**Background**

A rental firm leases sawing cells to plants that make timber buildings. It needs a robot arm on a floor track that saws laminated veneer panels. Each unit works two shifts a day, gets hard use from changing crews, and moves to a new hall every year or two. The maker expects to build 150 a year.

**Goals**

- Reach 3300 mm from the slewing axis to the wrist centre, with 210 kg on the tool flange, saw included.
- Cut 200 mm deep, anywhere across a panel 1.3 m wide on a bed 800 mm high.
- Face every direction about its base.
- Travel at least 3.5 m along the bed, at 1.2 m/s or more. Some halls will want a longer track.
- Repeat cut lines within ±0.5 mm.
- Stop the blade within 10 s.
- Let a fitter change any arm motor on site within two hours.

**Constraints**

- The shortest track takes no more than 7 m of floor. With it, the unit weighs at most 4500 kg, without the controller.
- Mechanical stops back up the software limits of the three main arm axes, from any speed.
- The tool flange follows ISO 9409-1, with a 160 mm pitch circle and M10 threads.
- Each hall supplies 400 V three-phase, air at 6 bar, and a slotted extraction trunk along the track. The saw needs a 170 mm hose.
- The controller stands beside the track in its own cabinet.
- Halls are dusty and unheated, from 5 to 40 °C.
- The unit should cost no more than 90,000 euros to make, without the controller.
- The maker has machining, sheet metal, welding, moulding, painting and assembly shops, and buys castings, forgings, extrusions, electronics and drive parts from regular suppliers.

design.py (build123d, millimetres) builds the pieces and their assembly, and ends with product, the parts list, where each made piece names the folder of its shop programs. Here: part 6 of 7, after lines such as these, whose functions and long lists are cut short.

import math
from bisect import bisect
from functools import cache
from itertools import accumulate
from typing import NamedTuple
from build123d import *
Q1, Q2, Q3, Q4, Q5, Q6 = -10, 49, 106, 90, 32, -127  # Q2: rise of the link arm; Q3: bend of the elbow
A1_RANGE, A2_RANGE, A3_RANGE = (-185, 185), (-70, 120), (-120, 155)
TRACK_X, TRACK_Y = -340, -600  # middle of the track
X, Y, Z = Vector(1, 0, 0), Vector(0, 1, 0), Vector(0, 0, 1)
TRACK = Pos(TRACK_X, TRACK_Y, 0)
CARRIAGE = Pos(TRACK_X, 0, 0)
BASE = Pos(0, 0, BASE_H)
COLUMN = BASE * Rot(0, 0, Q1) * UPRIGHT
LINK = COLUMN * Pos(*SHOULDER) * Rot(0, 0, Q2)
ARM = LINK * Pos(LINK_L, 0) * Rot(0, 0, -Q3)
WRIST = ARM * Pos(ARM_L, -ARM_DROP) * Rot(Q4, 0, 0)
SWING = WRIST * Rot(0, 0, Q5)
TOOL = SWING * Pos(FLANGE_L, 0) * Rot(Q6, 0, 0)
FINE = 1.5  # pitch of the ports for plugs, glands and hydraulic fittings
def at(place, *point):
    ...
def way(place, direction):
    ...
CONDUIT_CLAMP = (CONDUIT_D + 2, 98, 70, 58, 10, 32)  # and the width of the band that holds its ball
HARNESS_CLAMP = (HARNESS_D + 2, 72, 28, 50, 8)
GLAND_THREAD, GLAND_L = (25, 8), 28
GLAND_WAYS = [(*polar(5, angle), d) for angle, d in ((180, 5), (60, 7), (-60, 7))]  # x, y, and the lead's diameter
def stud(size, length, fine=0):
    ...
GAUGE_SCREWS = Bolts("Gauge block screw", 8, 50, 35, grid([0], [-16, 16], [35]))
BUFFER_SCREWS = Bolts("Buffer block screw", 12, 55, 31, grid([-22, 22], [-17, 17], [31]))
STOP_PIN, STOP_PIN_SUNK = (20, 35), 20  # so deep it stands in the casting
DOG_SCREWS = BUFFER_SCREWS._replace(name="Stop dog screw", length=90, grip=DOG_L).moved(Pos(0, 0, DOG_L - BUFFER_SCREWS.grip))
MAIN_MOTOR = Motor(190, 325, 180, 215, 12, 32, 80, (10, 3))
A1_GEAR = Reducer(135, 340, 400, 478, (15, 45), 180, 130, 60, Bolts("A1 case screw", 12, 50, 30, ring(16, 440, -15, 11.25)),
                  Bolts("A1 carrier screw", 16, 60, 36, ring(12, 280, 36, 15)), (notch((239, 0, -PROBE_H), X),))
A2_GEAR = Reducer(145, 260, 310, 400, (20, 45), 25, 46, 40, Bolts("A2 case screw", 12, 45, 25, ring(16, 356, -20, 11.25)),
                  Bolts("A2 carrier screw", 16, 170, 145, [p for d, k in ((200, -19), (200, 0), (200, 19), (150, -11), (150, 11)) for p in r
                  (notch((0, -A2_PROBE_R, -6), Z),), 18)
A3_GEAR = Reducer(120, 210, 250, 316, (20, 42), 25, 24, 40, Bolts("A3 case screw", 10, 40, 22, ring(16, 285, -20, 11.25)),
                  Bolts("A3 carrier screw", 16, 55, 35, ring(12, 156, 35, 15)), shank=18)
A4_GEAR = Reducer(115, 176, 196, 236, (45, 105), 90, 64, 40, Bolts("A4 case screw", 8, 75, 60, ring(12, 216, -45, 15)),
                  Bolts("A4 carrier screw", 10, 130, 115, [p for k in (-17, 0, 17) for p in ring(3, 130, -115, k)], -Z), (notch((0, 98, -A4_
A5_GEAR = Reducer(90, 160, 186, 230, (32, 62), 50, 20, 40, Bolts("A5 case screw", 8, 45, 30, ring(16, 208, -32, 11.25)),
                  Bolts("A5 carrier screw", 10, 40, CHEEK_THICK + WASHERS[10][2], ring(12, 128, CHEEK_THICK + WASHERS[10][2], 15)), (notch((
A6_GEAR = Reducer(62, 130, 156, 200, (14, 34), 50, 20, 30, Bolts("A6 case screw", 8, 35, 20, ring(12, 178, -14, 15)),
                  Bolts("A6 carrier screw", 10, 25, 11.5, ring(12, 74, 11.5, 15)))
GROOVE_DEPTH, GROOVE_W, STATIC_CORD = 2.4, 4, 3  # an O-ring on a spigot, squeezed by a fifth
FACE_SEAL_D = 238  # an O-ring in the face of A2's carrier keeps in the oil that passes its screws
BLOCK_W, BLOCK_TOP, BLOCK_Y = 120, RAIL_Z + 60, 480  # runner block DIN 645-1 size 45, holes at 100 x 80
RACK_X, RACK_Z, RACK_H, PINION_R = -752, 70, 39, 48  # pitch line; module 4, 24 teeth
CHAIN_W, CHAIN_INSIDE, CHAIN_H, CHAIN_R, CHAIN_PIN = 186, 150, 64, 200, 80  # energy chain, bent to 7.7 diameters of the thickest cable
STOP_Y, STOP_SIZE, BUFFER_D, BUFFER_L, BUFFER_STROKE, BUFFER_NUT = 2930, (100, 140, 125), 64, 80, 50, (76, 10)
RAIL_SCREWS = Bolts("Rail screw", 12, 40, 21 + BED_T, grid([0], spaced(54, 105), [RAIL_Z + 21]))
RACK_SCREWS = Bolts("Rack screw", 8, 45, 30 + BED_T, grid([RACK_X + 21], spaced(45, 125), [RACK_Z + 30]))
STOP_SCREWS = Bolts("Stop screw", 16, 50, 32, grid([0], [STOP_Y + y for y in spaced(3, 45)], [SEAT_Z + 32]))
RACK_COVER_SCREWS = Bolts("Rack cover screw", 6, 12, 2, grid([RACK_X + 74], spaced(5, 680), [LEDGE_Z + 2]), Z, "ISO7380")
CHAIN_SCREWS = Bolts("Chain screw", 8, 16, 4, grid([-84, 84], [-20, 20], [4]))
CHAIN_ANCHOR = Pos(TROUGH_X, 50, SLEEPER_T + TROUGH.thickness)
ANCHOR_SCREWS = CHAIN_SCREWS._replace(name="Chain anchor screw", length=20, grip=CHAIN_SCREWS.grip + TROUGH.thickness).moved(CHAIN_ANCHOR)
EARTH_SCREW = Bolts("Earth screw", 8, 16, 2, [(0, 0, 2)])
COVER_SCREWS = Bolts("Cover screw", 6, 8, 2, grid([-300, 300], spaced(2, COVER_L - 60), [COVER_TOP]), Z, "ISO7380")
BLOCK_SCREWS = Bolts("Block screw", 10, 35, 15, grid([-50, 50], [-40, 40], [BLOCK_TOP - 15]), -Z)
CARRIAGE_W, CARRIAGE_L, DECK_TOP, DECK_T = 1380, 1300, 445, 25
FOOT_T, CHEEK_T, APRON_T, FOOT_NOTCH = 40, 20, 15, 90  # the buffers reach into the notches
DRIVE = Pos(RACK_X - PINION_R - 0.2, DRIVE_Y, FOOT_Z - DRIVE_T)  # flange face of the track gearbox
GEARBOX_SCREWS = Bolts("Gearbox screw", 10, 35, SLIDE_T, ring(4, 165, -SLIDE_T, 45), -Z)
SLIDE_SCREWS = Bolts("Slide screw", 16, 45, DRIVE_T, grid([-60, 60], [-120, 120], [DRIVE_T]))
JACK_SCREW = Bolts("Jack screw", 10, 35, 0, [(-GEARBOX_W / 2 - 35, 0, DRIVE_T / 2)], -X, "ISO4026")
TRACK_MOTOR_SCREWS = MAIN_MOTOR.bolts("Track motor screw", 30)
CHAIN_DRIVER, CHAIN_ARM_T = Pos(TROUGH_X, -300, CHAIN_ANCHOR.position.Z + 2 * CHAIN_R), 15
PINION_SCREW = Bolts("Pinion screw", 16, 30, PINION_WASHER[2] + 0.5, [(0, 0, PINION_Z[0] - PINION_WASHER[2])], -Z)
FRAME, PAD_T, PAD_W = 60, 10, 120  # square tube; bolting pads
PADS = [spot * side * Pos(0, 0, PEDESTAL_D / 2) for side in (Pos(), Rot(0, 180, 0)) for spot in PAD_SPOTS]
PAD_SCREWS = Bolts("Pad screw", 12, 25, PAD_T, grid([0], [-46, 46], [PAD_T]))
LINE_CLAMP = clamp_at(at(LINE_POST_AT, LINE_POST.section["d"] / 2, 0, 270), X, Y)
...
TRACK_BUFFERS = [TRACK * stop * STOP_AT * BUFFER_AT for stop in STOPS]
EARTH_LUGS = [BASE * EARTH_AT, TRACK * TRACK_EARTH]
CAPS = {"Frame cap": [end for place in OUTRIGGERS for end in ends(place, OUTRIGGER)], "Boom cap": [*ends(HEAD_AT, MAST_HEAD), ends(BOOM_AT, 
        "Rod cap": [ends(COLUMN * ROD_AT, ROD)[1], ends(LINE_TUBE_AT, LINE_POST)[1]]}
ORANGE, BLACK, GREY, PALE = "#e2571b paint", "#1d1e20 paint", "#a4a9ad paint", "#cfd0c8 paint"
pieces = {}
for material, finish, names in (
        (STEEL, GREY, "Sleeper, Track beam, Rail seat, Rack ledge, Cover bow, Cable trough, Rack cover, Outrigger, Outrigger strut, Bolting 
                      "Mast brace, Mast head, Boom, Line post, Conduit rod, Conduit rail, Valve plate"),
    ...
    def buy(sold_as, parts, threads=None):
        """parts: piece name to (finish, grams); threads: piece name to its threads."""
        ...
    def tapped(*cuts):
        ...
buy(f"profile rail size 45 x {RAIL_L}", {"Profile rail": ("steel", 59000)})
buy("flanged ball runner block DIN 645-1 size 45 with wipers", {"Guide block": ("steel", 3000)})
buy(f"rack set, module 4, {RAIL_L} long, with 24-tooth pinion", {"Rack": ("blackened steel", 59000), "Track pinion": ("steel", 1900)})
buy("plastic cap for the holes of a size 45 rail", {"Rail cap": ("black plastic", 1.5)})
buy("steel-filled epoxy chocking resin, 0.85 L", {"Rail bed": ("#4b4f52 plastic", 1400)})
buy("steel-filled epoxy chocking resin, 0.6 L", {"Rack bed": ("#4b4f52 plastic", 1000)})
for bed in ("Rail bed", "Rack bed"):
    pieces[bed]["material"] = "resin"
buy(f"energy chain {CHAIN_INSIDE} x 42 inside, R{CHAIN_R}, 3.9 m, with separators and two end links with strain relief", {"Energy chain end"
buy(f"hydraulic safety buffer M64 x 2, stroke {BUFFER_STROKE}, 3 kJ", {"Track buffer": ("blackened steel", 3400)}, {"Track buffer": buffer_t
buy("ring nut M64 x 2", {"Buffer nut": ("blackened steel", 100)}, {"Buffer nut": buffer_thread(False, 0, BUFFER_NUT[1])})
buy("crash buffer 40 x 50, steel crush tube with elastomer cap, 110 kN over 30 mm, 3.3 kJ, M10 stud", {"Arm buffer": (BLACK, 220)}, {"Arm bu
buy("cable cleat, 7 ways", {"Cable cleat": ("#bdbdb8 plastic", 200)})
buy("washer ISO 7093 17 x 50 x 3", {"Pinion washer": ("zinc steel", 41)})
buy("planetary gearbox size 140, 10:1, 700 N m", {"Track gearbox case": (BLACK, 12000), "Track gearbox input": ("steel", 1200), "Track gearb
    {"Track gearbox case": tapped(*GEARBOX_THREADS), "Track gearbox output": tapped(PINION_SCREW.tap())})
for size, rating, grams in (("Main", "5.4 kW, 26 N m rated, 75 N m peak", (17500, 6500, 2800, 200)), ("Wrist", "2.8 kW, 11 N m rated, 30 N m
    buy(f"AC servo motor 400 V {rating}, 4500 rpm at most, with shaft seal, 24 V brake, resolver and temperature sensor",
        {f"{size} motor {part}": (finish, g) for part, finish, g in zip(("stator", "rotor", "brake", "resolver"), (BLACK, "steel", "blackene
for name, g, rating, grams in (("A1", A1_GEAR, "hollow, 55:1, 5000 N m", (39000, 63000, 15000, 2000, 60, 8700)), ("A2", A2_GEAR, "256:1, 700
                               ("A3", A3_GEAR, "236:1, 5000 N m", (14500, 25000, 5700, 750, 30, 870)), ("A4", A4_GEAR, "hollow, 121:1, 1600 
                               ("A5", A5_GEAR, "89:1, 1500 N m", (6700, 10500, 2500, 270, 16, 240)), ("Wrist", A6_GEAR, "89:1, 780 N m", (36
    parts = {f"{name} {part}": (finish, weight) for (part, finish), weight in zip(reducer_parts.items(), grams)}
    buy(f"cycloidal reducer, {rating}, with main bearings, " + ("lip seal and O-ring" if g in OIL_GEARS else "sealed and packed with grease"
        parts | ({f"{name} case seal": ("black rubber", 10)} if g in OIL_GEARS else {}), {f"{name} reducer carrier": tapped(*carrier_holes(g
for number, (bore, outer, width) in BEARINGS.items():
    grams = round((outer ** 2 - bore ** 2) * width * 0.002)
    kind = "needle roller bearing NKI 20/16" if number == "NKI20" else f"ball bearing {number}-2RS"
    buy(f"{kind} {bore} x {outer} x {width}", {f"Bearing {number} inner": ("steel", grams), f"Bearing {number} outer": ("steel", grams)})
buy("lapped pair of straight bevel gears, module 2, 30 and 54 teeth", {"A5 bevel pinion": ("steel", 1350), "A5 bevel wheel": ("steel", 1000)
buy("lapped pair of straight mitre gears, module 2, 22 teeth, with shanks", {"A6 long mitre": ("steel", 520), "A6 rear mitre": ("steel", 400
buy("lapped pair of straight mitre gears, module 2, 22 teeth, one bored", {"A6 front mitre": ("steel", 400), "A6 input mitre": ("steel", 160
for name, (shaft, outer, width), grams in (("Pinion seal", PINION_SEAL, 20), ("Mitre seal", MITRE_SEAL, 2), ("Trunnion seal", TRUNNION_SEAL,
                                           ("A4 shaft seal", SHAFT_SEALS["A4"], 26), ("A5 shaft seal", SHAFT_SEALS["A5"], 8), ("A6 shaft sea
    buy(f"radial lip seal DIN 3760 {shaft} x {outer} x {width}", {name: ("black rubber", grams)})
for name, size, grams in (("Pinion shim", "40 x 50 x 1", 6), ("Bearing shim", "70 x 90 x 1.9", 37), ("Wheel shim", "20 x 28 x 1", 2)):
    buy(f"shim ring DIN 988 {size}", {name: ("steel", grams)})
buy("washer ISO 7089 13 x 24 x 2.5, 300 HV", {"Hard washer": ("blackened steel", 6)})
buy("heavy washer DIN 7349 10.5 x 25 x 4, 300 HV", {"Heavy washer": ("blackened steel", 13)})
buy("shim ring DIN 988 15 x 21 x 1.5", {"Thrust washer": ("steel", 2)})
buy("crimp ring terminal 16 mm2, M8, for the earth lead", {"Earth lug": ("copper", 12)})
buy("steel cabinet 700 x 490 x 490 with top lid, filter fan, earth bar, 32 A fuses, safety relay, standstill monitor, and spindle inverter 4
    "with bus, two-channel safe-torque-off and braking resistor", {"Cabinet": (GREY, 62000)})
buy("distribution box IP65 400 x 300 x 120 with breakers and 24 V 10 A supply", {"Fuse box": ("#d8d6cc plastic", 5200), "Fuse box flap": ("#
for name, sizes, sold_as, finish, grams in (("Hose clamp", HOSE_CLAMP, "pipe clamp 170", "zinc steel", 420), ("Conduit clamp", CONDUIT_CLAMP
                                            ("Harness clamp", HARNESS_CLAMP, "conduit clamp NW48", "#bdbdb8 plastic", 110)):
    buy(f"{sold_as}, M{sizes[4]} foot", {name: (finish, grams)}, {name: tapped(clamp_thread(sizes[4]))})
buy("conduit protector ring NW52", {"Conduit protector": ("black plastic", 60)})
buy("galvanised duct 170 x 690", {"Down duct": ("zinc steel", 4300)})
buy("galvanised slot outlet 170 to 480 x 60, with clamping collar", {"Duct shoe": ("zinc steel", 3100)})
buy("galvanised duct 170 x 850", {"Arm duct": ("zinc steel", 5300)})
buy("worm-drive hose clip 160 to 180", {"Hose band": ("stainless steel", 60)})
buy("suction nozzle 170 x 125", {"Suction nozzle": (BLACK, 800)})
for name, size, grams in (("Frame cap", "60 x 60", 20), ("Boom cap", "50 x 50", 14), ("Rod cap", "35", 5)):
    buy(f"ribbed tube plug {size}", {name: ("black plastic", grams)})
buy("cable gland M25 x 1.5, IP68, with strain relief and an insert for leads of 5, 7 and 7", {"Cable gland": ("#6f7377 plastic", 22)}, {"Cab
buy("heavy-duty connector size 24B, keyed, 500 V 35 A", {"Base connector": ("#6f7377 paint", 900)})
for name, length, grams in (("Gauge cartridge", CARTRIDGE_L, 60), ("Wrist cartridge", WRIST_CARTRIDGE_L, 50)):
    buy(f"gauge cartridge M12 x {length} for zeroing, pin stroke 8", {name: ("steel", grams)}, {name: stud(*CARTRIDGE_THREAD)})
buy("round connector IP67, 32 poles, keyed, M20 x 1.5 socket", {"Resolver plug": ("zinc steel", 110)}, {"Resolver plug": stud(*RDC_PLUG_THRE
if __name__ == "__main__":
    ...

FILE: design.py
    buy("magnetic plug M16 x 1.5 with seal", {"Oil plug": ("zinc steel", 35)}, {"Oil plug": stud(*OIL_PLUG[:2], FINE)})
    buy("radial lip seal DIN 3760 90 x 110 x 12", {"Cable tube seal": ("black rubber", 50)})
    buy("hydraulic rod seal 40 x 52 x 10, 400 bar", {"Rod seal": ("black rubber", 10)})
    buy("rod wiper 40 x 50 x 7", {"Rod wiper": ("black rubber", 10)})
    buy("hydraulic piston seal 65 x 54 x 4, PTFE-bronze slipper on an NBR ring, 400 bar", {"Piston seal": ("black rubber", 9)})
    buy("slit guide ring 65 x 62 x 6, PTFE-bronze", {"Guide ring": ("#6b4a2f plastic", 5)})
    pieces["Guide ring"] |= {"material": "PTFE", "flexible": True}
    buy("burst disc 330 bar in an M16 x 1.5 holder with seal", {"Burst disc": ("zinc steel", 90)}, {"Burst disc": stud(*BURST_DISC[:2], FINE)})
    buy("sintered bronze breather M8 x 1", {"Breather": ("bronze", 8)}, {"Breather": stud(*BREATHER[:2], BREATHER_PITCH)})
    buy("hydraulic filling valve M16 x 1.5 with cap and seal, 400 bar", {"Filling valve": ("zinc steel", 90)}, {"Filling valve": stud(16, 12, FINE)})
    buy("hexagon spacer M3 x 10", {"Board spacer": ("brass", 2)}, {"Board spacer": [*stud(3, 6), *tapped(SPACER_THREAD)]})
    buy("pneumatic control box 500 x 300 x 120, 24 V", {"Air box": (PALE, 11000)})
    buy("valve terminal, 12 valves, 24 V 1 A", {"Valve row": ("#56595d paint", 2600)})
    buy("valve and sensor terminal, 6 stations, 24 V 1 A", {"Tool valves": ("#8d9299 paint", 4200)})
    for name, size, grams in (("Rear bush", f"50 x 60 x {REAR_BUSH_L}", 525), ("Rod bush", f"25 x 32 x {ROD_BUSH_L}", 95)):
        buy(f"self-lubricating bronze bush {size}", {name: ("bronze", grams)})
    buy("diaphragm accumulator 2 L, 350 bar, M20 x 1.5 port with seal", {"Gas accumulator": ("#6c6e70 paint", 6200)}, {"Gas accumulator": stud(20, 16, FINE)})
    buy("pressure gauge 63, 400 bar, M16 x 1.5 with seal", {"Pressure gauge": ("stainless steel", 210)}, {"Pressure gauge": stud(16, 10, FINE)})
    buy("rod bellows of coated fabric, 44 x 67, 70 to 590 long, with clamping cuffs 40 and 58", {"Bellows": ("grey rubber", 90)})
    pieces["Bellows"]["material"] = "fabric"
    buy("conduit retractor NW52 with return spring", {"Conduit retractor": ("black plastic", 4500)})
    buy("harness splitter, 8 outlets", {"Harness splitter": ("black plastic", 400)}, {"Harness splitter": tapped(SPLITTER_SCREWS.tap())})
    buy("fan-cooled synchronous saw spindle motor 400 V, 15 kW at 2000 rpm, 72 N m, HSK-F63 saw arbor 30 with pin holes 2/10/60, with encoder and clamp sensor",
        {"Spindle housing": ("#55524c paint", 48000), "Spindle cap": (BLACK, 2000), "Spindle shaft": ("steel", 20000)},
        {"Spindle housing": tapped(SPINDLE_SCREWS.tap()), "Spindle shaft": tapped(ARBOR_THREAD)})
    buy("carbide-tipped saw blade 750 x 5 x 30, 60 teeth, pin holes 2/10/60", {"Saw blade": ("stainless steel", 15000)})
    buy(f"dowel pin {STOP_PIN[0]} x {STOP_PIN[1]}, hardened, ground to m6", {"Stop pin": ("steel", 85)})
    buy("diamond locating pin 20 x 50, hardened, shank ground to p6, head 19.9", {"Base diamond pin": ("steel", 94)})
    buy("diamond locating pin 10 x 24, hardened, shank p6, head 9.9", {"Diamond pin": ("steel", 11)})
    buy("diamond locating pin 8 x 20, hardened, shank p6, head 7.9", {"Small diamond pin": ("steel", 6)})
    buy("parallel key DIN 6885 8 x 5 x 14", {"Wide key": ("steel", 4)})
    buy("parallel key DIN 6885 6 x 6 x 14", {"Cross key": ("steel", 4)})
    buy("parallel key DIN 6885 5 x 5 x 14", {"Narrow key": ("steel", 3)})
    pieces |= {name: {"bought": sold_as} for name, sold_as in (("Base pin", "ISO2338 20x50"), ("Dowel", "ISO2338 8x20"), ("Rod stud", f"ROD M20x{ROD_STUD_L}"),
                                                                ("Motor O-ring", "ORING 175x2.5"), ("Flange O-ring", f"ORING {A2_PLATE_GROOVE[0]:g}x3"),
                                                                ("Carrier O-ring", f"ORING {FACE_SEAL_D - STATIC_CORD}x3"), ("Tool pin", "ISO2338 10x24"),
                                                                ("Blade pin", "ISO2338 10x24"),
                                                                ("Barrel O-ring", f"ORING {BARREL_GROOVE[0]}x{BALANCER_CORD}"),
                                                                ("Piston O-ring", f"ORING {PISTON_ROD_GROOVE[0] - 2 * BALANCER_CORD:g}x{BALANCER_CORD}"),
                                                                *((f"{axis} steady O-ring", f"ORING {steady_grooves(axis)[0][0]:g}x{cord}") for axis, (cord, _) in STEADY_CORDS.items()))}

    # ------------------------------------------------------------ order of assembly; each step also says on which body its copies ride
    bodies, joins = {"track": []}, []

    def copies(name, *numbers):
        return [f"{name}-{k}" for k in numbers or [1]]

    def first(name, count):
        return copies(name, *range(1, count + 1))

    def put(body, names, frame=Pos(), source=Z, travel=150, held=None):
        """held: (copy or copies, kind of join)."""
        names = [names] if isinstance(names, str) else names
        bodies.setdefault(body, []).extend(names)
        if held:
            others = [held[0]] * len(names) if isinstance(held[0], str) else held[0]
            joins.extend([name, other, held[1]] for name, other in zip(names, others))
        return {"put": names, "from": list(way(frame, source)), "travel": travel}

    def unit(parts, frame=Pos(), source=Z, travel=150):
        return {**put("track", [], frame, source, travel), "put": [name for body, names in parts.items() for name in put(body, names)["put"]]}

    def screw(body, bolts, frame=Pos(), sets=(0,), sunk=0):
        pieces[bolts.name] = {"bought": f"{bolts.standard} M{bolts.size}x{bolts.length}", "finish": "blackened steel" if bolts.size > 6 else "zinc steel"}
        count = len(bolts.points)
        return put(body, copies(bolts.name, *[s * count + k + 1 for s in sets for k in range(count)]), frame, bolts.out, bolts.length + sunk + 5)

    def screw_round(body, bolts, frame, aside):
        """Screws that are brought in from the side; aside gives that move for each point."""
        step = screw(body, bolts, frame)
        return [{"put": [name], "path": [list(way(frame, bolts.out * step["travel"])), list(way(frame, aside(Vector(p))))]} for name, p in zip(step["put"], bolts.points)]

    def group(name, frame, source, travel, *steps):
        return [{"group": name, "steps": list(steps)}, {"put": ["@" + name], "from": list(way(frame, source)), "travel": travel}]

    def motor(size, number, body, rotor, frame, travel=100):
        return unit({body: [f"{size} motor {part}-{number}" for part in ("stator", "brake", "resolver")], rotor: [f"{size} motor rotor-{number}"]}, frame, -Z, travel)

    def reducer(name, number, case, carrier, drive, frame, source=Z, travel=300):
        """drive: the input's body, or None if the input comes loose with the reducer."""
        seals = [f"{name} {seal} seal-{number}" for seal in ("output", "case") if f"{name} {seal} seal" in pieces]
        return unit({case: [f"{name} reducer case-{number}", *seals, *copies(f"{name} main bearing", 2 * number - 1, 2 * number)],
                     carrier: [f"{name} reducer carrier-{number}", f"{name} reducer discs-{number}"], **({drive: [f"{name} reducer input-{number}"]} if drive else {})}, frame, source, travel)

    def bearing(number, copy, shaft, housing, frame, source, travel):
        """shaft, housing: (body, the copy that the ring is pressed onto or into, or None where it slides)."""
        rings = f"Bearing {number} inner-{copy}", f"Bearing {number} outer-{copy}"
        joins.extend([name, seat, "press"] for name, (_, seat) in zip(rings, (shaft, housing)) if seat)
        return unit({shaft[0]: [rings[0]], housing[0]: [rings[1]]}, frame, source, travel)

    def gauge_block(body, k):
        place = GAUGE_BLOCKS[k - 1]
        return [*group(f"gauge block {k}", place, X, 80, put(body, f"Gauge block-{k}"), put(body, f"Gauge cartridge-{k}", place, X, 60)), screw(body, GAUGE_SCREWS, place, [k - 1], 9)]

    def stop_pins(body, casting, *blocks):
        """They are pressed into the bare casting, on the anvil."""
        return [put(body, f"Stop pin-{k}", BUFFER_BLOCKS[k - 1], Z, 30, (casting, "press")) for k in blocks]

    def buffer_block(body, k):
        place = BUFFER_BLOCKS[k - 1]
        return [*group(f"buffer block {k}", place, Z, 80, put(body, f"Buffer block-{k}"), put(body, f"Arm buffer-{k}", place, Y, 20)), screw(body, BUFFER_SCREWS, place, [k - 1], 13)]

    def plugs(body, plug, frame):
        return [screw(body, plug, frame * side, [k]) for k, side in enumerate(both_sides(plug))]

    def weld(name, *others):
        joins.extend([name, other, "weld"] for other in others)

    W = Pos()
    for k in (1, 2):  # MAG fillet welds
        weld(f"Track beam-{k}", *first("Sleeper", 5))
        weld(f"Cable trough-{k}", *copies("Sleeper", 2 * k - 1, 2 * k, 2 * k + 1))
        weld(f"Carriage apron-{k}", *first("Carriage foot", 2))
        weld(f"Carriage bulkhead-{k}", *first("Carriage foot", 2), *first("Carriage cheek", 2))
        weld("Carriage deck-1", f"Carriage apron-{k}", f"Carriage cheek-{k}", f"Carriage bulkhead-{k}")
        weld(f"Pedestal wall-{k}", "Pedestal side-1", "Pedestal nose-1", "Pedestal rib-1", "Platform-1")
        weld("Outrigger tie-1", f"Outrigger-{k}")
    joins += [["Hose clamp-5", "Down duct-1", "clamp"], ["Hose clamp-6", "Down duct-1", "clamp"], ["Hose clamp-7", "Arm duct-1", "clamp"], ["Hose clamp-8", "Arm duct-1", "clamp"],
              ["Hose clamp-10", "Suction nozzle-1", "clamp"], ["Bellows-1", "Rod guide-1", "clamp"]]

    track = [
        put("track", first("Sleeper", 5)), put("track", first("Track beam", 2)), put("track", first("Rail seat", 2), held=(first("Track beam", 2), "weld")),
        put("track", "Rack ledge-1", W, -X, held=("Track beam-2", "weld")), put("track", first("Cover bow", 5), held=(first("Sleeper", 5), "weld")), put("track", first("Cable trough", 2)),
        {"put": put("track", [*first("Rail bed", 2), "Rack bed-1"], held=([*first("Rail seat", 2), "Rack ledge-1"], "glue"))["put"], "in_place": "poured"},
        put("track", first("Profile rail", 2)), screw("track", RAIL_SCREWS, sets=(0, 1)), put("track", "Rack-1"), screw("track", RACK_SCREWS),
        put("track", first("Rail cap", 2 * len(RAIL_SCREWS.points)), travel=10, held=([rail for rail in first("Profile rail", 2) for _ in RAIL_SCREWS.points], "press")),
        put("track", first("Rack cover", 2)), screw("track", RACK_COVER_SCREWS, sets=(0, 1)), put("track", "Energy chain end-1"), screw("track", ANCHOR_SCREWS),
        put("track", "Earth lug-2", travel=30), screw("track", EARTH_SCREW, sets=[1]),
        put("track", first("Track cover", 4)), screw("track", COVER_SCREWS, sets=range(4))]
    carriage = [
        *group("carriage", W, Y, 3200,
               put("carriage", first("Carriage foot", 2)), put("carriage", first("Carriage cheek", 2), held=(first("Carriage foot", 2), "weld")), put("carriage", first("Carriage apron", 2)),
               put("carriage", first("Carriage bulkhead", 2)), put("carriage", "Carriage deck-1"),
               put("carriage", "Drive plate-1", W, -Z, held=("Carriage foot-2", "weld")), put("carriage", "Chain arm-1", W, -X, held=("Carriage cheek-2", "weld")),
               *group("pedestal", W, Z, 150,
                      put("carriage", first("Pedestal wall", 2), held=("Carriage deck-1", "weld")), put("carriage", "Pedestal side-1", W, -X, held=("Carriage deck-1", "weld")),
                      put("carriage", "Pedestal nose-1", W, X, 500, ("Carriage deck-1", "weld")), put("carriage", "Pedestal rib-1", held=("Pedestal nose-1", "weld")),
                      put("carriage", "Platform-1", held=("Pedestal rib-1", "weld")), put("carriage", "Mounting plate-1", held=("Platform-1", "weld"))),
               put("carriage", first("Guide block", 4), W, -Z), screw("carriage", BLOCK_SCREWS, sets=range(4)),
               put("carriage", "Gearbox slide-1", W, -Z), screw("carriage", SLIDE_SCREWS), put("carriage", "Energy chain end-2"), screw("carriage", CHAIN_SCREWS),
               unit({"carriage": ["Track gearbox case-1"], "track rotor": ["Track gearbox input-1"], "track pinion": ["Track gearbox output-1"]}, travel=200), screw("carriage", GEARBOX_SCREWS),
               put("track pinion", "Track pinion-1", W, -Z, 60), put("track pinion", "Pinion washer-1", W, -Z, 20), screw("track pinion", PINION_SCREW)),
        screw("carriage", JACK_SCREW),
        put("track", first("Stop block", 4)), screw("track", STOP_SCREWS, sets=range(4), sunk=STOP_SIZE[2] - STOP_SCREWS.grip),
        *[step for k, place in enumerate(TRACK_BUFFERS, 1) for step in (  # each buffer goes in under the cover, beside its block, and back into it
            {"put": put("track", f"Track buffer-{k}")["put"], "path": [list(way(place, Z * 160)), [math.copysign(100, TRACK_X - place.position.X), 0, 0], list(way(place, -Z * 700))]},
            put("track", f"Buffer nut-{k}", place, -Z, 20))],
        motor("Main", 1, "carriage", "track rotor", MAIN_MOTORS[0]), screw("carriage", TRACK_MOTOR_SCREWS, MAIN_MOTORS[0]),
        put("carriage", "Cabinet-1", CABINET), *screw_round("carriage", CABINET_SCREWS, CABINET, lambda p: X * math.copysign(600, p.X)),
        put("carriage", ["Fuse box-1", "Fuse box flap-1"], FUSE_BOX), screw("carriage", FUSE_BOX_SCREWS, FUSE_BOX),
        *group("mast frame", W, -X, 1300,
               put("carriage", first("Outrigger", 2)), put("carriage", "Outrigger tie-1", W, -X), put("carriage", first("Outrigger strut", 2), W, -Z, held=(first("Outrigger", 2), "weld")),
               put("carriage", copies("Bolting pad", 1, 2), W, Y, held=(["Outrigger-1", "Outrigger strut-1"], "weld")),
               put("carriage", copies("Bolting pad", 3, 4), W, -Y, held=(["Outrigger-2", "Outrigger strut-2"], "weld")),
               put("carriage", "Duct hanger-1", W, -Z, held=("Outrigger tie-1", "weld")), put("carriage", "Mast-1", held=("Outrigger-2", "weld")),
               put("carriage", "Mast brace-1", W, X + Z, held=("Mast-1", "weld")), put("carriage", "Mast head-1", held=("Mast-1", "weld")), put("carriage", "Boom-1", W, X, held=("Mast head-1", "weld")),
               put("carriage", copies("Hose clamp", 1, 2, 5, 6), W, -X), put("carriage", copies("Rail post", 3, 4), W, -Z), put("carriage", copies("Hose clamp", 3, 4), W, -Z),
               *[screw("carriage", bolts, sunk=FRAME) for bolts in (MAST_SCREWS, BOOM_SCREWS, TIE_SCREW, HANGER_SCREW)]),
        screw("carriage", PAD_SCREWS, PADS[0], (0, 1)), screw("carriage", PAD_SCREWS, PADS[2], (2, 3)), put("carriage", "Cable cleat-1", CLEAT), screw("carriage", CLEAT_SCREWS, CLEAT)]
    weld("Mast brace-1", "Outrigger-2")
    turret = [
        put("carriage", ["Base pin-1", "Base diamond pin-1"], travel=30, held=("Mounting plate-1", "press")),
        *group("turret", W, Z, 200,
               put("column", "Rotating column-1"), put("column", "Cable tube seal-1", W, -Z, 200, ("Rotating column-1", "press")),
               *stop_pins("column", "Rotating column-1", 1, 2), put("column", "Stop pin-5", COLUMN, X, 30, ("Rotating column-1", "press")),
               *group("A1 gear", W, -Z, 250, reducer("A1", 1, "column", "carriage", None, W), put("carriage", "Cable tube-1", travel=220, held=("A1 reducer carrier-1", "press")),
                      *group("A1 input", W, Z, 240,  # gear and bearing are pressed on while the bare input stands on the anvil
                             put("A1 input", "A1 reducer input-1"), put("A1 input", "A1 centre gear-1", travel=70, held=("A1 reducer input-1", "press")),
                             bearing("61826", 1, ("A1 input", "A1 reducer input-1"), ("column", None), W, Z, 40))),
               screw("column", A1_GEAR.case_bolts, A1_CASE), put("carriage", "Oil plug-5", W, -Z, 20),
               put("carriage", "Base frame-1", W, -Z, 200), screw("carriage", A1_GEAR.output_bolts, A1_OUT)),
        screw("carriage", FOOT_BOLTS), put("carriage", "Earth lug-1", travel=30), screw("carriage", EARTH_SCREW), screw("carriage", FLANK_PLUG, BASE * FLANK_AT),
        *[{"put": put("carriage", f"Arm buffer-{k}")["put"], "path": [list(way(place, Z * 20)), [0, 0, 150]]} for k, place in enumerate(A1_BUFFERS, 5)],
        {"put": put("trailing stop", "Trailing stop-1")["put"], "path": [[0, 0, 130], [-250, 0, 0]]},
        put("carriage", "Tower lid-1", W, -X), screw("carriage", TOWER_SCREWS), put("carriage", "Connector panel-1", PANEL), screw("carriage", PANEL_SCREWS, PANEL),
        put("carriage", first("Base connector", 2), PANEL), screw("carriage", SOCKET_SCREWS, PANEL, (0, 1)),
        put("column", "Motor O-ring-1", travel=400),
        *group("A1 motor", W, Z, 400, motor("Main", 2, "column", "A1 rotor", MAIN_MOTORS[1]), put("A1 rotor", "A1 pinion-1", W, -Z, 70), screw("A1 rotor", A1_PINION.lock, A1_PINION_PLACE)),
        screw("column", A1_MOTOR_SCREWS, MAIN_MOTORS[1]), put("column", "Oil plug-1", OIL_PLUGS[0], Z, 20), put("column", "Oil plug-2", OIL_PLUGS[1], Z, 20),
        screw("column", FILLERS, COLUMN),
        put("column", "Stop dog-1", COLUMN, X, 30), screw("column", DOG_SCREWS, COLUMN * DOG_AT)]
    turret[1]["steps"] += gauge_block("carriage", 1)
    shoulder = [
        reducer("A2", 1, "column", "link arm", "A2 rotor", COLUMN), screw("column", A2_GEAR.case_bolts, COLUMN),
        *buffer_block("column", 1), *buffer_block("column", 2), put("link arm", "Carrier O-ring-1", COLUMN),
        put("link arm", "Link arm-1", COLUMN), screw("link arm", A2_GEAR.output_bolts, COLUMN), put("link arm", "Gauge cartridge-3", COLUMN, Z, 60),
        *group("motor flange", COLUMN, -Z, 150, put("column", "Motor flange-1"), put("column", "Flange O-ring-1", COLUMN, Z, 20)),
        screw("column", A2_PLATE_SCREWS, COLUMN), put("column", "Motor O-ring-2", COLUMN, -Z),
        motor("Main", 3, "column", "A2 rotor", COLUMN, 200), screw("column", A2_MOTOR_SCREWS, COLUMN),
        put("column", "Pivot pin-1", COLUMN), screw("column", PIVOT_LOCK, COLUMN),
        {"group": "balancer", "steps": [
            put("barrel", "Balancer barrel-1"), put("barrel", "Barrel flange-1", BALANCER, -X, held=("Balancer barrel-1", "weld")),
            put("barrel", "Head flange-1", BALANCER, X, held=("Balancer barrel-1", "weld")), put("barrel", "Barrel O-ring-1", BALANCER, X, 20),
            *group("cylinder head", BALANCER, X, 60, put("barrel", "Cylinder head-1"), put("barrel", "Rod guide-1", BALANCER, X, 30, ("Cylinder head-1", "press")),
                   put("barrel", "Rod seal-1", BALANCER, -X, 60, ("Cylinder head-1", "press")), put("barrel", "Rod wiper-1", BALANCER, X, 20, ("Rod guide-1", "press"))),
            screw("barrel", HEAD_SCREWS, HEAD),
            *group("piston rod", BALANCER, -X, 760, put("rod", "Piston-1"), put("rod", "Piston O-ring-1", BALANCER, X, 20), put("rod", "Piston seal-1", BALANCER, -X),
                   put("rod", "Guide ring-1", BALANCER, -X), put("rod", "Guide ring-2", BALANCER, X), put("rod", "Piston rod-1", BALANCER, X), screw("rod", PISTON_SCREW, BALANCER)),
            put("rod", "Bellows-1", BALANCER, X, 220, ("Piston rod-1", "clamp")), put("rod", "Rod stud-1", BALANCER, X, 60), put("rod", "Rod eye-1", BALANCER, X, 40),
            put("rod", "Rod bush-1", BALANCER, Z, 50, ("Rod eye-1", "press")),
            put("barrel", "Rear eye-1", BALANCER, -X), screw("barrel", BARREL_SCREWS, BALANCER), put("barrel", "Rear bush-1", BALANCER, Z, 70, ("Rear eye-1", "press")),
            put("barrel", first("Gas accumulator", 2), BALANCER, -X, 25), put("barrel", "Pressure gauge-1", BALANCER, Z, 20), put("barrel", "Filling valve-1", BALANCER, Y, 20),
            put("barrel", "Burst disc-1", BALANCER, Z, 20), put("barrel", "Breather-1", BALANCER, -Z, 15)]},
        {"put": ["@balancer"], "path": [list(way(COLUMN, Z * 400))], "turn": {"at": list(BALANCER.position), "axis": list(way(COLUMN, Z)), "angle": -9}},  # onto its pin, then up into the fork
        put("column", "Pivot cap-1", COLUMN), screw("column", PIVOT_SCREW, COLUMN),
        *group("horn pin", COLUMN, Z, 150, put("link arm", "Horn pin-1"), put("link arm", "Pin keeper-1", COLUMN), screw("link arm", HORN_PIN_SCREW, COLUMN)), screw("link arm", KEEPER_SCREWS, COLUMN)]
    wrist = group(
        "wrist", WRIST, X, 260,
        put("wrist", "Wrist body-1"),
        *group("bevel shafts", WRIST, -X, 230,  # the pinion is warmed to 80 C with its bearings in, and the long mitre slides into them from the freezer
               put("A5 shaft", "A5 bevel pinion-1"), put("A5 shaft", "Mitre seal-1", WRIST, X, 90, ("A5 bevel pinion-1", "press")),
               bearing("3804", 1, ("A6 shaft", "A6 long mitre-1"), ("A5 shaft", "A5 bevel pinion-1"), WRIST, X, 90),
               put("A6 shaft", "Mitre sleeve-1", WRIST, X, 80), bearing("NKI20", 1, ("A6 shaft", "A6 long mitre-1"), ("A5 shaft", "A5 bevel pinion-1"), WRIST, X, 30), put("A6 shaft", "A6 long mitre-1", WRIST, X, 170),
               put("wrist", "Pinion seal-1", WRIST, -X, 200, ("Wrist body-1", "press")), put("A5 shaft", "Pinion shim-1", WRIST, -X, 200),
               bearing("6008", 1, ("A5 shaft", "A5 bevel pinion-1"), ("wrist", "Wrist body-1"), WRIST, -X, 200), put("A5 shaft", "Pinion sleeve-1", WRIST, -X, 180)),
        bearing("6208", 1, ("A5 shaft", "A5 bevel pinion-1"), ("wrist", "Wrist body-1"), WRIST, -X, 40), put("wrist", "Bearing shim-1", WRIST, -X, 20),
        put("A6 rear cross", "A6 rear mitre-1", WRIST, Z, 100), bearing("3304", 1, ("A6 rear cross", "A6 rear mitre-1"), ("wrist", "Wrist body-1"), WRIST, Z, 70),
        *group("A5 gear", WRIST, -Z, 100, reducer("A5", 1, "wrist", "swing", None, WRIST), put("swing", "Diamond pin-1", WRIST, -Z, 20, ("A5 reducer carrier-1", "press")),
               *group("A5 input", WRIST, Z, 100, put("A5 input", "A5 reducer input-1"), put("A5 input", "Wheel shim-1", WRIST, Z, 30),
                      put("A5 input", "A5 bevel wheel-1", WRIST, Z, 40, ("A5 reducer input-1", "press")))),
        screw("wrist", A5_GEAR.case_bolts, A5_CASE),
        *group("swing housing", WRIST, Z, 280, put("swing", "Swing housing-1"), put("swing", ["Dowel-2", "Small diamond pin-2"], WRIST, -Z, 20, ("Swing housing-1", "press"))),
        put("swing", "Trunnion seal-1", WRIST, Z, 70, ("Swing housing-1", "press")),
        bearing("61914", 1, ("wrist", "Wrist body-1"), ("swing", "Swing housing-1"), WRIST, Z, 70),
        put("A6 front cross", "A6 front mitre-1", WRIST, Z, 130), bearing("3304", 2, ("A6 front cross", "A6 front mitre-1"), ("swing", "Swing housing-1"), WRIST, Z, 70),
        *[step for k, body in enumerate(("wrist", "swing")) for step in (put(body, f"Bearing retainer-{k + 1}", WRIST, Z, 50), screw(body, RETAINER_SCREWS, WRIST, [k], 30))],
        *[{"put": put(body, f"Cross key-{k + 1}")["put"], "path": [list(way(CROSS_GEARS[k], X * 6)), list(way(WRIST, Z * 60))]} for k, body in enumerate(("A6 rear cross", "A6 front cross"))],
        put("A6 rear cross", "Cross gear-1", WRIST, Z, 40, ("A6 rear mitre-1", "press")), put("A6 front cross", "Cross gear-2", WRIST, Z, 40, ("A6 front mitre-1", "press")),
        put("swing", "Wrist cover-1", WRIST), screw("swing", COVER_BOLTS, WRIST), put("swing", copies("Oil plug", 6, 7), WRIST, Z, 20),
        *plugs("wrist", HUB_PLUGS, WRIST), *plugs("swing", SWING_PLUGS, SWING),
        *group("A6 gear", SWING, X, 100, reducer("Wrist", 1, "swing", "tool", None, SWING),
               *group("A6 input", SWING, -X, 100, put("A6 input", "Wrist reducer input-1"), put("A6 input", "Wheel shim-2", SWING, -X, 30),
                      put("A6 input", "A6 input mitre-1", SWING, -X, 40, ("Wrist reducer input-1", "press")))),

        screw("swing", A6_GEAR.case_bolts, A6_CASE), put("swing", "Swing cheek-1", WRIST, -Z),
        put("swing", [*copies("Hard washer", *[len(ADAPTER_SCREWS.points) + k + 1 for k in range(len(CHEEK_SCREWS.points))]), *first("Heavy washer", len(A5_GEAR.output_bolts.points))], WRIST, -Z, 20),
        screw("swing", CHEEK_SCREWS, WRIST), screw("swing", A5_GEAR.output_bolts, A5_OUT),
        *group("tool flange", TOOL, X, 150, put("tool", "Tool flange-1"), put("tool", "Diamond pin-5", TOOL, X, 20, ("Tool flange-1", "press"))), screw("tool", A6_GEAR.output_bolts, A6_OUT),
        put("swing", ["Wrist cartridge-2", "Gauge cartridge-4"], WRIST, -Z, 60),
        reducer("A4", 1, "forearm", "wrist", "A4 shaft", ARM, -X, 50), screw("wrist", A4_GEAR.output_bolts, A4_OUT))

    def shaft_group(axis, key, before=(), after=()):
        """before, after: what goes on from the rear before the key, and after the wheel."""
        body, shaft = f"{axis} shaft", f"{axis} shaft-1"
        return group(body, ARM, -X, 1300, put(body, shaft), *before, put(body, key, ARM, Y, 10), put(body, f"{axis} wheel-1", ARM, -X, 50, (shaft, "press")), *after)

    def steady_and_seal(axis, outer):
        """What runs between an inner shaft and the one round it."""
        body, steady = f"{outer} shaft", f"{axis} steady-1"
        return [bearing(STEADY_BEARINGS[axis], 1, (f"{axis} shaft", f"{axis} shaft-1"), (body, steady), ARM, X, 650),
                *group(f"{axis} steady", ARM, X, 650, put(body, steady), put(body, first(f"{axis} steady O-ring", 2), ARM, X, 30, (f"{body}-1", "press"))),
                put(body, f"{axis} shaft seal-1", ARM, -X, 60, (f"{body}-1", "press"))]

    def wrist_motor(number, axis):
        return [*group(f"{axis} motor", ARM, -X, 100, motor("Wrist", number, "forearm", f"{axis} rotor", MOTOR_PLATE),
                       put(f"{axis} rotor", f"{axis} pinion-1", ARM, X, 80), screw(f"{axis} rotor", WRIST_PINIONS[axis].lock, PINIONS[axis], [number - 1])),
                screw("forearm", WRIST_MOTOR_SCREWS, MOTOR_PLATE, [number - 1])]

    # The A4 shaft slides into the warmed forearm with its rear bearing on; the front one is pressed home by both rings at once.
    # The wrist then goes onto the three shaft ends, which stand out in sight and are turned to their flats by the wheels in the open gear case.
    forearm = [
        *group("forearm", ARM, -Z, 200,
               put("forearm", "Forearm-1"), *stop_pins("forearm", "Forearm-1", 3, 4), reducer("A3", 1, "forearm", "link arm", "A3 rotor", ARM), screw("forearm", A3_GEAR.case_bolts, ARM),
               put("forearm", "Motor O-ring-3", ARM, -Z), motor("Main", 4, "forearm", "A3 rotor", ARM), screw("forearm", A3_MOTOR_SCREWS, ARM),
               *gauge_block("forearm", 2), *buffer_block("forearm", 3), *buffer_block("forearm", 4),
               put("forearm", copies("Oil plug", 3, 4), ARM, -Z, 20),
               put("forearm", "Diamond pin-4", ARM, X, 20, ("Forearm-1", "press")), put("forearm", "Wrist adapter-1", ARM, X),
               put("forearm", first("Hard washer", len(ADAPTER_SCREWS.points)), ARM, X, 80), screw("forearm", ADAPTER_SCREWS, FOREARM_AXIS),
               put("forearm", "A4 shaft seal-1", ARM, -X, 110, ("Forearm-1", "press")),
               *shaft_group("A4", "Wide key-1", [bearing("6010", 1, ("A4 shaft", "A4 shaft-1"), ("forearm", "Forearm-1"), ARM, -X, 60)]),
               bearing("6010", 2, ("A4 shaft", "A4 shaft-1"), ("forearm", "Wrist adapter-1"), ARM, X, 130),
               *shaft_group("A5", "Wide key-2", [*steady_and_seal("A5", "A4"), bearing("6806", 1, ("A5 shaft", "A5 shaft-1"), ("A4 shaft", "A4 shaft-1"), ARM, -X, 40)]),
               *shaft_group("A6", "Narrow key-1", steady_and_seal("A6", "A5"), [put("A6 shaft", "Thrust washer-1", ARM, -X, 20)]),
               *wrist, *screw_round("forearm", A4_GEAR.case_bolts, A4_CASE, lambda p: Vector(p.X, p.Y) * 2),
               put("wrist", "Gauge holder-1", WRIST), screw("wrist", HOLDER_SCREWS, WRIST), put("wrist", "Wrist cartridge-1", WRIST, Z, 30),
               put("forearm", ["Dowel-1", "Small diamond pin-1"], ARM, -X, 20, ("Forearm-1", "press")),
               bearing("6002", 1, ("A6 shaft", "A6 shaft-1"), ("forearm", "Motor plate-1"), ARM, -X, 20), put("forearm", "Motor plate-1", ARM, -X), screw("forearm", MOTOR_PLATE_SCREWS, MOTOR_PLATE),
               *wrist_motor(1, "A4"), *wrist_motor(2, "A5"), *wrist_motor(3, "A6")),
        screw("link arm", A3_GEAR.output_bolts, LINK)]
    dress = [
        *group("harness plate", COLUMN, Z, 150,
               put("column", "Resolver box-1"), put("column", "Cable gland-1", COLUMN, -Z, 15), put("column", "Harness plate-1", COLUMN, -Z), screw("column", RDC_SCREWS, COLUMN),
               put("column", ["Harness clamp-1", "Rail post-5"], COLUMN), put("column", "Harness clamp-2", COLUMN), *[screw("column", bolts, COLUMN) for bolts in HARNESS_CLAMP_SCREWS],
               put("column", first("Board spacer", 4), COLUMN, Z, 80), put("column", "Resolver board-1", COLUMN), screw("column", BOARD_SCREWS, COLUMN),
               put("column", "Resolver lid-1", COLUMN), screw("column", RDC_LID_SCREWS, COLUMN), put("column", "Resolver plug-1", COLUMN, X, 15)),
        screw("column", HARNESS_SCREWS, COLUMN), put("column", "Rail post-1"),
        *group("conduit rail", W, Z, 150, put("column", "Conduit rail-1"), put("column", ["Rail post-2", "Conduit clamp-2"]), put("column", "Conduit clamp-3"),
               *[screw("column", bolts, COLUMN) for bolts in RAIL_CLAMP_SCREWS]),
        screw("column", RAIL_REAR, COLUMN), screw("column", RAIL_FRONT, COLUMN),
        *group("conduit rod", COLUMN, Z, 200, put("column", "Conduit rod-1"), put("column", "Conduit clamp-1", COLUMN, -Z), screw("column", ROD_SCREW, COLUMN)), screw("column", ROD_FOOT_SCREWS, COLUMN),
        *group("line post", W, Y, 600, put("carriage", "Bolting pad-5"), put("carriage", "Line post-1", held=("Bolting pad-5", "weld")), put("carriage", "Harness clamp-4", W, X), screw("carriage", LINE_SCREW)),
        screw("carriage", PAD_SCREWS, sets=[4]),
        *group("valve plate", LINK, Z, 150,
               put("link arm", "Valve plate-1"), put("link arm", ["Air box-1", "Valve row-1", *copies("Conduit clamp", 4, 5)], LINK), put("link arm", "Hose clamp-11", LINK, -Z),
               *[screw("link arm", bolts, LINK) for bolts in (AIR_BOX_SCREWS, VALVE_ROW_SCREWS, LINK_CLAMP_SCREWS, LINK_HOSE_SCREW)]),
        screw("link arm", VALVE_SCREWS, LINK),
        *group("arm deck", DECK, Z, 150,
               put("forearm", "Arm deck-1"), put("forearm", ["Harness clamp-3", "Harness splitter-1"], DECK, -Z),
               screw("forearm", ARM_HARNESS_SCREW, DECK), screw("forearm", SPLITTER_SCREWS, DECK * SPLITTER)),
        screw("forearm", ARM_DECK_SCREWS, ARM), put("forearm", "Conduit retractor-1", DECK), screw("forearm", RETRACTOR_SCREWS, DECK),
        put("forearm", "Conduit protector-1", ARM, Y, 100),
        *group("hood", DECK, Z, 200,
               put("forearm", "Arm duct-1"), put("forearm", "Hose clamp-7", DECK, -X, 400), put("forearm", "Hose clamp-8", DECK, X, 300),
               put("forearm", "Hose band-2", DECK, -X, 40, ("Arm duct-1", "clamp")), put("forearm", copies("Hose band", 3, 4), DECK, X, 100, ("Arm duct-1", "clamp")),
               put("forearm", "Retractor hood-1", DECK, -Z), screw("forearm", ARM_DUCT_SCREWS, DECK)),
        screw("forearm", HOOD_SCREWS, DECK), put("carriage", "Down duct-1", travel=720), put("carriage", "Hose band-1", travel=40, held=("Down duct-1", "clamp")),
        {"put": put("carriage", "Duct shoe-1", held=("Down duct-1", "press"))["put"], "path": [[0, 0, -SHOE_COLLAR - 5], [-300, 0, 0]]},
        *[put("column" if tube == "Conduit rod-1" else "carriage", f"{name}-{k + 1}", CAPS[name][k], Z, 15, (tube, "press"))
          for name, tubes in (("Frame cap", copies("Outrigger", 1, 1, 2, 2)), ("Boom cap", ["Mast head-1", "Mast head-1", "Boom-1"]), ("Rod cap", ["Conduit rod-1", "Line post-1"])) for k, tube in enumerate(tubes)]]
    tool = [
        *group("tool spacer", TOOL, X, 150, put("tool", "Tool spacer-1"), put("tool", ["Tool pin-1", "Diamond pin-2"], TOOL, X, 20, ("Tool spacer-1", "press"))),
        *group("tool plate", TOOL, X, 150, put("tool", "Tool plate-1"), put("tool", ["Tool pin-2", "Diamond pin-3"], TOOL, X, 20, ("Tool plate-1", "press"))), screw("tool", TOOL_SCREWS, TOOL_AXIS),
        unit({"tool": ["Spindle housing-1", "Spindle cap-1"], "blade": ["Spindle shaft-1"]}, TOOL, X), *screw_round("tool", SPINDLE_SCREWS, TOOL, lambda p: Z * math.copysign(300, p.Z)),
        put("tool", "Tool valves-1", TOOL, X), screw("tool", TOOL_VALVE_SCREWS, TOOL * TOOL_VALVES),
        put("tool", [*copies("Hose clamp", 9, 10), "Conduit clamp-6"], TOOL, -X, 60), screw("tool", TOOL_CLAMP_SCREWS, TOOL), put("tool", "Suction nozzle-1", TOOL, -Z, 100),
        {"put": put("tool", "Hose band-5", held=("Suction nozzle-1", "clamp"))["put"], "path": [list(way(TOOL, Z * 60)), list(way(TOOL, Y * 250))]},
        put("blade", first("Blade pin", 2), TOOL, -Z, 20, ("Spindle shaft-1", "press")), put("blade", "Saw blade-1", TOOL, -Z, 60), put("blade", "Blade flange-1", TOOL, -Z, 60), screw("blade", BLADE_SCREW, TOOL)]

    # ------------------------------------------------------------ joints
    def hinge(name, on, moves, frame, axis=Z, span=None, pose=0):
        limits = {"range": [span[0] - pose, span[1] - pose]} if span else {}
        return {"name": name, "type": "hinge", "on": on, "moves": moves, "at": list(frame.position), "axis": list(way(frame, axis)), **limits}

    def spinner(name, on, frame, axis=Z):
        return hinge(name, on, name, frame, axis)

    def couple(follows, drive, ratio, follower, driver, unit=True):
        return {"follows": follows, "drive": drive, "ratio": ratio, "between": [follower, driver], **({"unit": True} if unit else {})}

    travel = STOP_Y - STOP_SIZE[1] / 2 - BUFFER_L - CARRIAGE_L / 2 + FOOT_NOTCH
    # A1's buffers are met at 187 degrees each way, and are flat at 193. The arm passes the mast leant back, with its wrist folded.
    joints = [
        {"name": "track", "type": "slide", "on": "track", "moves": "carriage", "at": [TRACK_X, 0, BLOCK_TOP], "axis": [0, 1, 0], "range": [TRACK_Y - travel, TRACK_Y + travel]},
        hinge("A1", "carriage", "column", A1_OUT, -Z, A1_RANGE, Q1), hinge("A2", "column", "link arm", A2_CASE, Z, A2_RANGE, Q2), hinge("A3", "link arm", "forearm", A3_CASE, -Z, A3_RANGE, Q3),
        hinge("A4", "forearm", "wrist", A4_CASE, Z, (-350, 350), Q4), hinge("A5", "wrist", "swing", WRIST, Z, (-122.5, 122.5), Q5), hinge("A6", "swing", "tool", A6_CASE, Z, (-350, 350), Q6),
        hinge("spindle", "tool", "blade", SAW), spinner("track pinion", "carriage", CARRIAGE * DRIVE), spinner("track rotor", "carriage", CARRIAGE * DRIVE),
        spinner("A1 input", "column", A1_OUT, -Z), spinner("A1 rotor", "column", MAIN_MOTORS[1], -Z), spinner("A2 rotor", "column", MAIN_MOTORS[2]), spinner("A3 rotor", "forearm", MAIN_MOTORS[3]),
        *[spinner(f"{axis} shaft", "forearm", WHEELS[axis]) for axis in SHAFTS], *[spinner(f"{axis} rotor", "forearm", m) for axis, m in zip(WRIST_MOTORS, SMALL_MOTORS)],
        spinner("A5 input", "wrist", A5_CASE), spinner("A6 input", "swing", A6_CASE), spinner("A6 rear cross", "swing", CROSS_GEARS[0]), spinner("A6 front cross", "swing", CROSS_GEARS[1]),
        hinge("trailing stop", "carriage", "trailing stop", BASE * Pos(0, 0, A1_BUFFER_Z), Z, (-TRAILER_TRAVEL, TRAILER_TRAVEL)),
        hinge("balancer swing", "column", "barrel", BALANCER, Z, (-16, 6)),
        {"name": "balancer stroke", "type": "slide", "on": "barrel", "moves": "rod", "at": list(HEAD.position), "axis": list(way(BALANCER, X)),
         "range": [EYE_NOSE + PISTON_SCREW.size + PISTON_SCREW.grip - ROD_START - BALANCER_SPAN, HEAD_X + HEAD_FLOOR - ROD_START - PISTON_RECESS - BALANCER_SPAN]}]
    # Each wrist train is given with the other two axes at rest: A4 also turns A5 and A6 a little, and A5 turns A6, which the controller takes out
    couples = [
        couple("track pinion", "track", -math.degrees(1 / PINION_R), "Track pinion-1", "Rack-1"), couple("track rotor", "track pinion", 10, "Track gearbox input-1", "Track gearbox output-1"),
        couple("A1 input", "A1", 55, "A1 reducer input-1", "A1 reducer carrier-1"), couple("A1 rotor", "A1 input", -A1_WHEEL.teeth / A1_PINION.teeth, "A1 pinion-1", "A1 centre gear-1", False),
        couple("A2 rotor", "A2", 256, "A2 reducer input-1", "A2 reducer carrier-1"), couple("A3 rotor", "A3", 236, "A3 reducer input-1", "A3 reducer carrier-1"),
        couple("A4 shaft", "A4", 121, "A4 reducer input-1", "A4 reducer carrier-1"),
        couple("A5 input", "A5", -89, "A5 reducer input-1", "A5 reducer carrier-1"),
        couple("A5 shaft", "A5 input", A5_BEVEL_WHEEL.teeth / A5_BEVEL_PINION.teeth, "A5 bevel pinion-1", "A5 bevel wheel-1", False),
        couple("A6 input", "A6", 89, "Wrist reducer input-1", "Wrist reducer carrier-1"), couple("A6 front cross", "A6 input", -1, "A6 front mitre-1", "A6 input mitre-1", False),
        couple("A6 rear cross", "A6 front cross", -1, "Cross gear-1", "Cross gear-2", False), couple("A6 shaft", "A6 rear cross", 1, "A6 long mitre-1", "A6 rear mitre-1", False),
        *[couple(f"{a} rotor", f"{a} shaft", -WRIST_WHEELS[a].teeth / WRIST_PINIONS[a].teeth, f"{a} pinion-1", f"{a} wheel-1", False) for a in SHAFTS]]

    def drive(joint, size, number, rated, peak, speed, **more):
        return {"joint": joint, "by": [f"{size} motor stator-{number}", f"{size} motor rotor-{number}"], "rated": rated, "peak": peak, "speed": speed, "brake": True, **more}

    # ------------------------------------------------------------ cables and hoses
    def cable(d, finish, *legs):
        """legs: (body, frame, stations); a station is a point, or a point and the cable's direction there."""
        stations = [(body, at(frame, *s[0]), way(frame, s[1])) if len([*s]) == 2 else (body, at(frame, *s), None) for body, frame, run in legs for s in run]
        chords = [(b[1] - a[1]).normalized() for a, b in zip(stations, stations[1:])]
        headings = [a + b for a, b in zip([chords[0], *chords], [*chords, chords[-1]])]
        return {"d": d, "finish": finish, "through": [[body, list(point), list((given or heading).normalized())] for (body, point, given), heading in zip(stations, headings)]}

    def through(clamp, sizes, sense=1):
        """The station in the middle of a clamp."""
        return at(clamp, sizes[3], 0, 0), way(clamp, Z * sense)

    def into(m, place, side):
        """The last two stations of a motor's power (-1) or resolver (1) cable."""
        x, y, z = m.plug(side)
        return [(at(place, x, y, z + rise), way(place, -Z)) for rise in (15, 0)]

    def from_socket(k, across, x, z):
        """From a base connector up through the tube of A1, at x, z from its axis."""
        return [("carriage", PANEL, [((SOCKETS[k].position.X, across, 2), -Z)]),
                ("carriage", BASE, [(-320, -z, 122 - across), (-225, -z, 66 - x), ((x - 90, -z, 62 - x), X), ((x, -z, 165), Z)]), ("column", COLUMN, [((x, 425, z), Y)])]

    def to_port(k):
        """Out of the column's near window, and through one way of the gland into the resolver box."""
        x, y, _ = GLAND_WAYS[k]
        return [((CABLE_WINDOWS[0][0] - 6, CABLE_WINDOWS[0][1] - 2.5 * y, 110), Z), *[(at(RDC * GLAND_AT, x, y, z), Z) for z in (GLAND_L + 4, -GLAND_THREAD[1] - 6)]]

    def to_board(x, y):
        """Under the resolver box's lid and down into a socket of the board."""
        return at(RDC * BOARD_AT, x, y, 10), -Z

    def backward(stations):
        return [(s[0], -s[1]) if len([*s]) == 2 else s for s in stations[::-1]]

    def to_main_motor(number, side):
        """Out of the column's far window to the motor of A1 or A2."""
        x, y = CABLE_WINDOWS[1][0] + 18 * (2 * number - 3), CABLE_WINDOWS[1][1] + 14 * side
        slack = [(160 + 10 * side, 560, -186 - 25 * side)] if number == 1 else [(330, y, -160), (560, y + 14 * side, -175)]
        return [(x - 70, y - 10, 10), ((x, y, -70), -Z), *slack, *into(MAIN_MOTOR, (A1_MOTOR, A2_MOTOR)[number - 1], side)]

    def from_chain(lane, lead=140):
        """From the middle of the track along the trough, round the chain's bend and back to the chain arm; lead: how far it runs on past the chain's last pins."""
        pin = lambda end, y: at(end, lane, CHAIN_PIN + y, CHAIN_H / 2)
        x, _, low = pin(TRACK * CHAIN_ANCHOR, 0)
        return [("track", TRACK, [(pin(CHAIN_ANCHOR, y), Y) for y in (-lead, 60)]),
                ("carriage", W, [((x, CHAIN_LOOP, low), Y), ((x, CHAIN_LOOP + CHAIN_R, low + CHAIN_R), Z), ((x, CHAIN_LOOP, low + 2 * CHAIN_R), -Y), (pin(CARRIAGE * CHAIN_DRIVER, -lead), -Y)])]

    def to_cabinet(k):
        """From the chain's end up through the cabinet's gland plate."""
        return "carriage", W, [(-1295 - 5 * k, -445 - 22 * k, 456), (-1215 - 40 * k, -445 - 20 * k, 468), ((-1180 - 50 * k, -380, 530), Z)]

    def up_pedestal(line, z):
        """Up the pedestal's front, through the cleat on the outrigger, and over the platform's edge."""
        x = RISERS[line][0]
        return [(x + 55, -610, 600), *[(at(CLEAT, x, y, CLEAT_LINE), Z) for y in (-20, 20)], ((x, -450, z), Y)]

    def to_harness(k):
        """A motor's power lead from the column's near window, past the resolver box and into the harness."""
        x, y = CABLE_WINDOWS[0][0] + 10 + 13 * (k // 2), CABLE_WINDOWS[0][1] - 4 + 13 * (k % 2)
        return [(-35 + 13 * (k // 2), y - 5, 15), ((x, y, 110), Z), ((x, y, 225), Z), (HARNESS_MOUTH + Vector(0, 3 + 12 * (k // 2), 13 * (k % 2) - 7), X)]

    def to_socket(k):
        return "carriage", PANEL, [((SOCKETS[k].position.X, 0, PANEL_T + 130), -Z), ((SOCKETS[k].position.X, 0, PANEL_T + 110), -Z)]

    def to_rod(line):
        """Over the base's plugs, in by its far window, up through the tube of A1, out of the column's near window, and along the harness plate into the conduit"""
        (a, b), (x, z), (u, v) = TOOL_LINES[line]
        wx, wy, _ = CABLE_WINDOWS[0]
        return [("carriage", LINE_CLAMP, [((HARNESS_CLAMP[3] + a, -b, 0), Z)]),
                ("carriage", BASE, [((-440 + a / 2, 305 - a, 140 + b), (3, 1, -1)), ((-260 - a, 220 - a, 75 + b), (1, -3, -1)), ((x - 120, 90 - z, 40 + b), (1, -2, 1)), ((x, -z, 165), Z)]),
                ("column", COLUMN, [((x, 425, z), Y), ((-95, wy + v + 5, z + 10), (-3, 1, 1)), ((wx + u, wy + v, 95), (-1, -1, 6)),
                                    ((-285, 440 + b, 190 + a), (-3, -1, 0)), ((-435, 370 + b, 195 + a), -X), ((-530 + b, 465, 195 + a), Y)]),
                ("column", COLUMN * ROD_CLAMP, [((CONDUIT_CLAMP[3] - a, -b, -CONDUIT_END), Z)])]

    def from_splitter(lane, side):
        return at(ARM_DECK_AT * SPLITTER, -24 + 16 * lane, -34, 42 + 16 * side), -Z

    def in_clamp(k, y, z):
        """A line's place in the first or second conduit clamp of the link arm."""
        return at(LINK_CLAMPS[k], CONDUIT_CLAMP[3] + z, y, 0), X

    def air_box_gland(x, z, sense):
        """Into (1) or out of (-1) the wall above the valve row."""
        return at(AIR_BOX, x, 2 - AIR_BOX_SIZE[1] / 2, z), Y * sense

    CHAIN_LOOP = 1300  # the loop is long enough for both ends of the track
    CONDUIT_END = 45  # from the middle of the rod's clamp
    # Each line's place in the bundle, in the tube of A1 and in the column's window
    TOOL_LINES = {"spindle": ((-11, 0), (-27, -6), (-22, -2)), "encoder": ((4, 14), (9, -7), (-19, 17)), "air": ((4, -14), (-8, 9), (-12, -15)), "valves": ((14, 0), (-10, 30), (5, -24))}
    HARNESS_MOUTH = through(HARNESS_CLAMPS[0], HARNESS_CLAMP)[0] - X * 20
    POWER, EARTH, SIGNAL, AIR, HOSE, CONDUIT = "#e8642a plastic", "#7fae3e plastic", "#7d8286 plastic", "#2b5fae plastic", "#c9a56b plastic", "#3d2226 plastic"
    LEAD = {-1: (12, POWER), 1: (7, "#2f7d4a plastic")}
    wrist_leads = {"A4": lambda s: [(-120, 165 - 8 * s, -175), (-235, 60 - 25 * s, -165)], "A5": lambda s: [(-125, 135 + 8 * s, -205), (-170, 0, -190 - 10 * s), (-215, -125 - 20 * s, -160)],
                   "A6": lambda s: [(-140, 168, -125 - 10 * s), (-228, 162, -35 - 10 * s), (-262, 140, 50 - 20 * s)]}

    # The controller stands in a cabinet of its own; its cables come in at the middle of the track.
    # Rails: 7 servo drives, 400 V, 35 A peak (wrist 14 A), on 4 mm2 (1.5 mm2) cores; 24 V 8 A for the brakes, from a contactor; 400 V 32 A to the cabinet on the carriage,
    #   whose inverter feeds the spindle; 24 V 10 A from the fuse box for valves and sensors; 24 V 0.5 A for the resolver board.
    # Stop circuit, two channels: the stop buttons and the gates open the brakes' contactor, the servo drives' safe-torque-off and, by the yellow control cable, the safety relay in the cabinet.
    #   The inverter then brakes the blade (23 kJ, 3 s at 72 N m) into its resistor, and after 5 s the relay opens its safe-torque-off. If the mains fail, it brakes on the blade's own energy.
    #   The standstill monitor answers by the same cable, and the gates stay locked until it does.
    # The control cable also carries the controller's bus: start, speed and faults of the inverter, and on through the fuse box to the valves.
    # Track motor: power with brake, and resolver with temperature sensor, straight from the chain to drive 7.
    # A1 to A6 power and brakes: one screened lead each from the motor connector, through A1; A1 and A2 direct, A3 to A6 by the black harness and the splitter. None enters the resolver box.
    # A1 to A6 resolvers and temperature sensors: inputs J1 to J6 of the resolver board, which the data connector supplies and reads; A3 to A6 come by the round plug in the box's side.
    # Four lines run in the dark red conduit: spindle power with its fan, and encoder with clamp sensor, from the cabinet to the spindle; the valves' bus from the fuse box, through the air box,
    #   to the tool's valves; air at 6 bar from the chain, through the air box and the valve row, to the tool's valves and on to the spindle's tool clamp.
    #   Like the motors' leads they are torsion-rated, and pass A1 on its axis instead of rising straight to the rod
    # Earth: 16 mm2 leads from the cabinet's bar to the base, and through the chain to the track; every power cable has its own earth core; the hose's wire is clipped to the ducts.
    # Chips go from the nozzle through both hoses and the arm's duct to the down duct; the hall's extraction trunk, into which that leads, is left out
    # The corrugated conduits and the extraction hose bend tighter than the cables do. The hose is a self-retracting polyurethane stretch hose that draws out to twice its length:
    #   A2's lowest pose asks for 1.4 times the length drawn between boom and link arm, A3's tightest for all of that over the elbow.
    cables = [
        *[cable((CHAIN_W - CHAIN_INSIDE) / 2, "black plastic", *from_chain(side * (CHAIN_W + CHAIN_INSIDE) / 4, 1 - CHAIN_H / 2)) for side in (-1, 1)],  # the energy chain's two strands of links
        cable(26, POWER, *from_chain(-56), ("carriage", W, [(-1350, -560, 452), (-1100, -630, 470), (-800, -630, 480), *up_pedestal("motors", 1075), (-700, -170, 1180)]), to_socket(0)),
        cable(16, SIGNAL, *from_chain(-30), ("carriage", W, [(-1330, -535, 455), (-1080, -595, 458), ((-850, -590, 458), X), (-700, -592, 485), *up_pedestal("data", 1065), (-675, -270, 1105), (-625, -90, 1160), (-590, 5, 1212)]), to_socket(1)),
        *[cable(d, finish, *from_chain(lane), to_cabinet(k)) for k, (d, finish, lane) in enumerate(((20, "black plastic", 34), (12, "#d9b51f plastic", 15)))],  # mains, control
        cable(8, EARTH, ("track", EARTH_LUGS[1], [(LUG_MOUTH, X), (150, -5, 70), (215, -65, 105), (150, -120, 55)]), *from_chain(2), to_cabinet(2)),
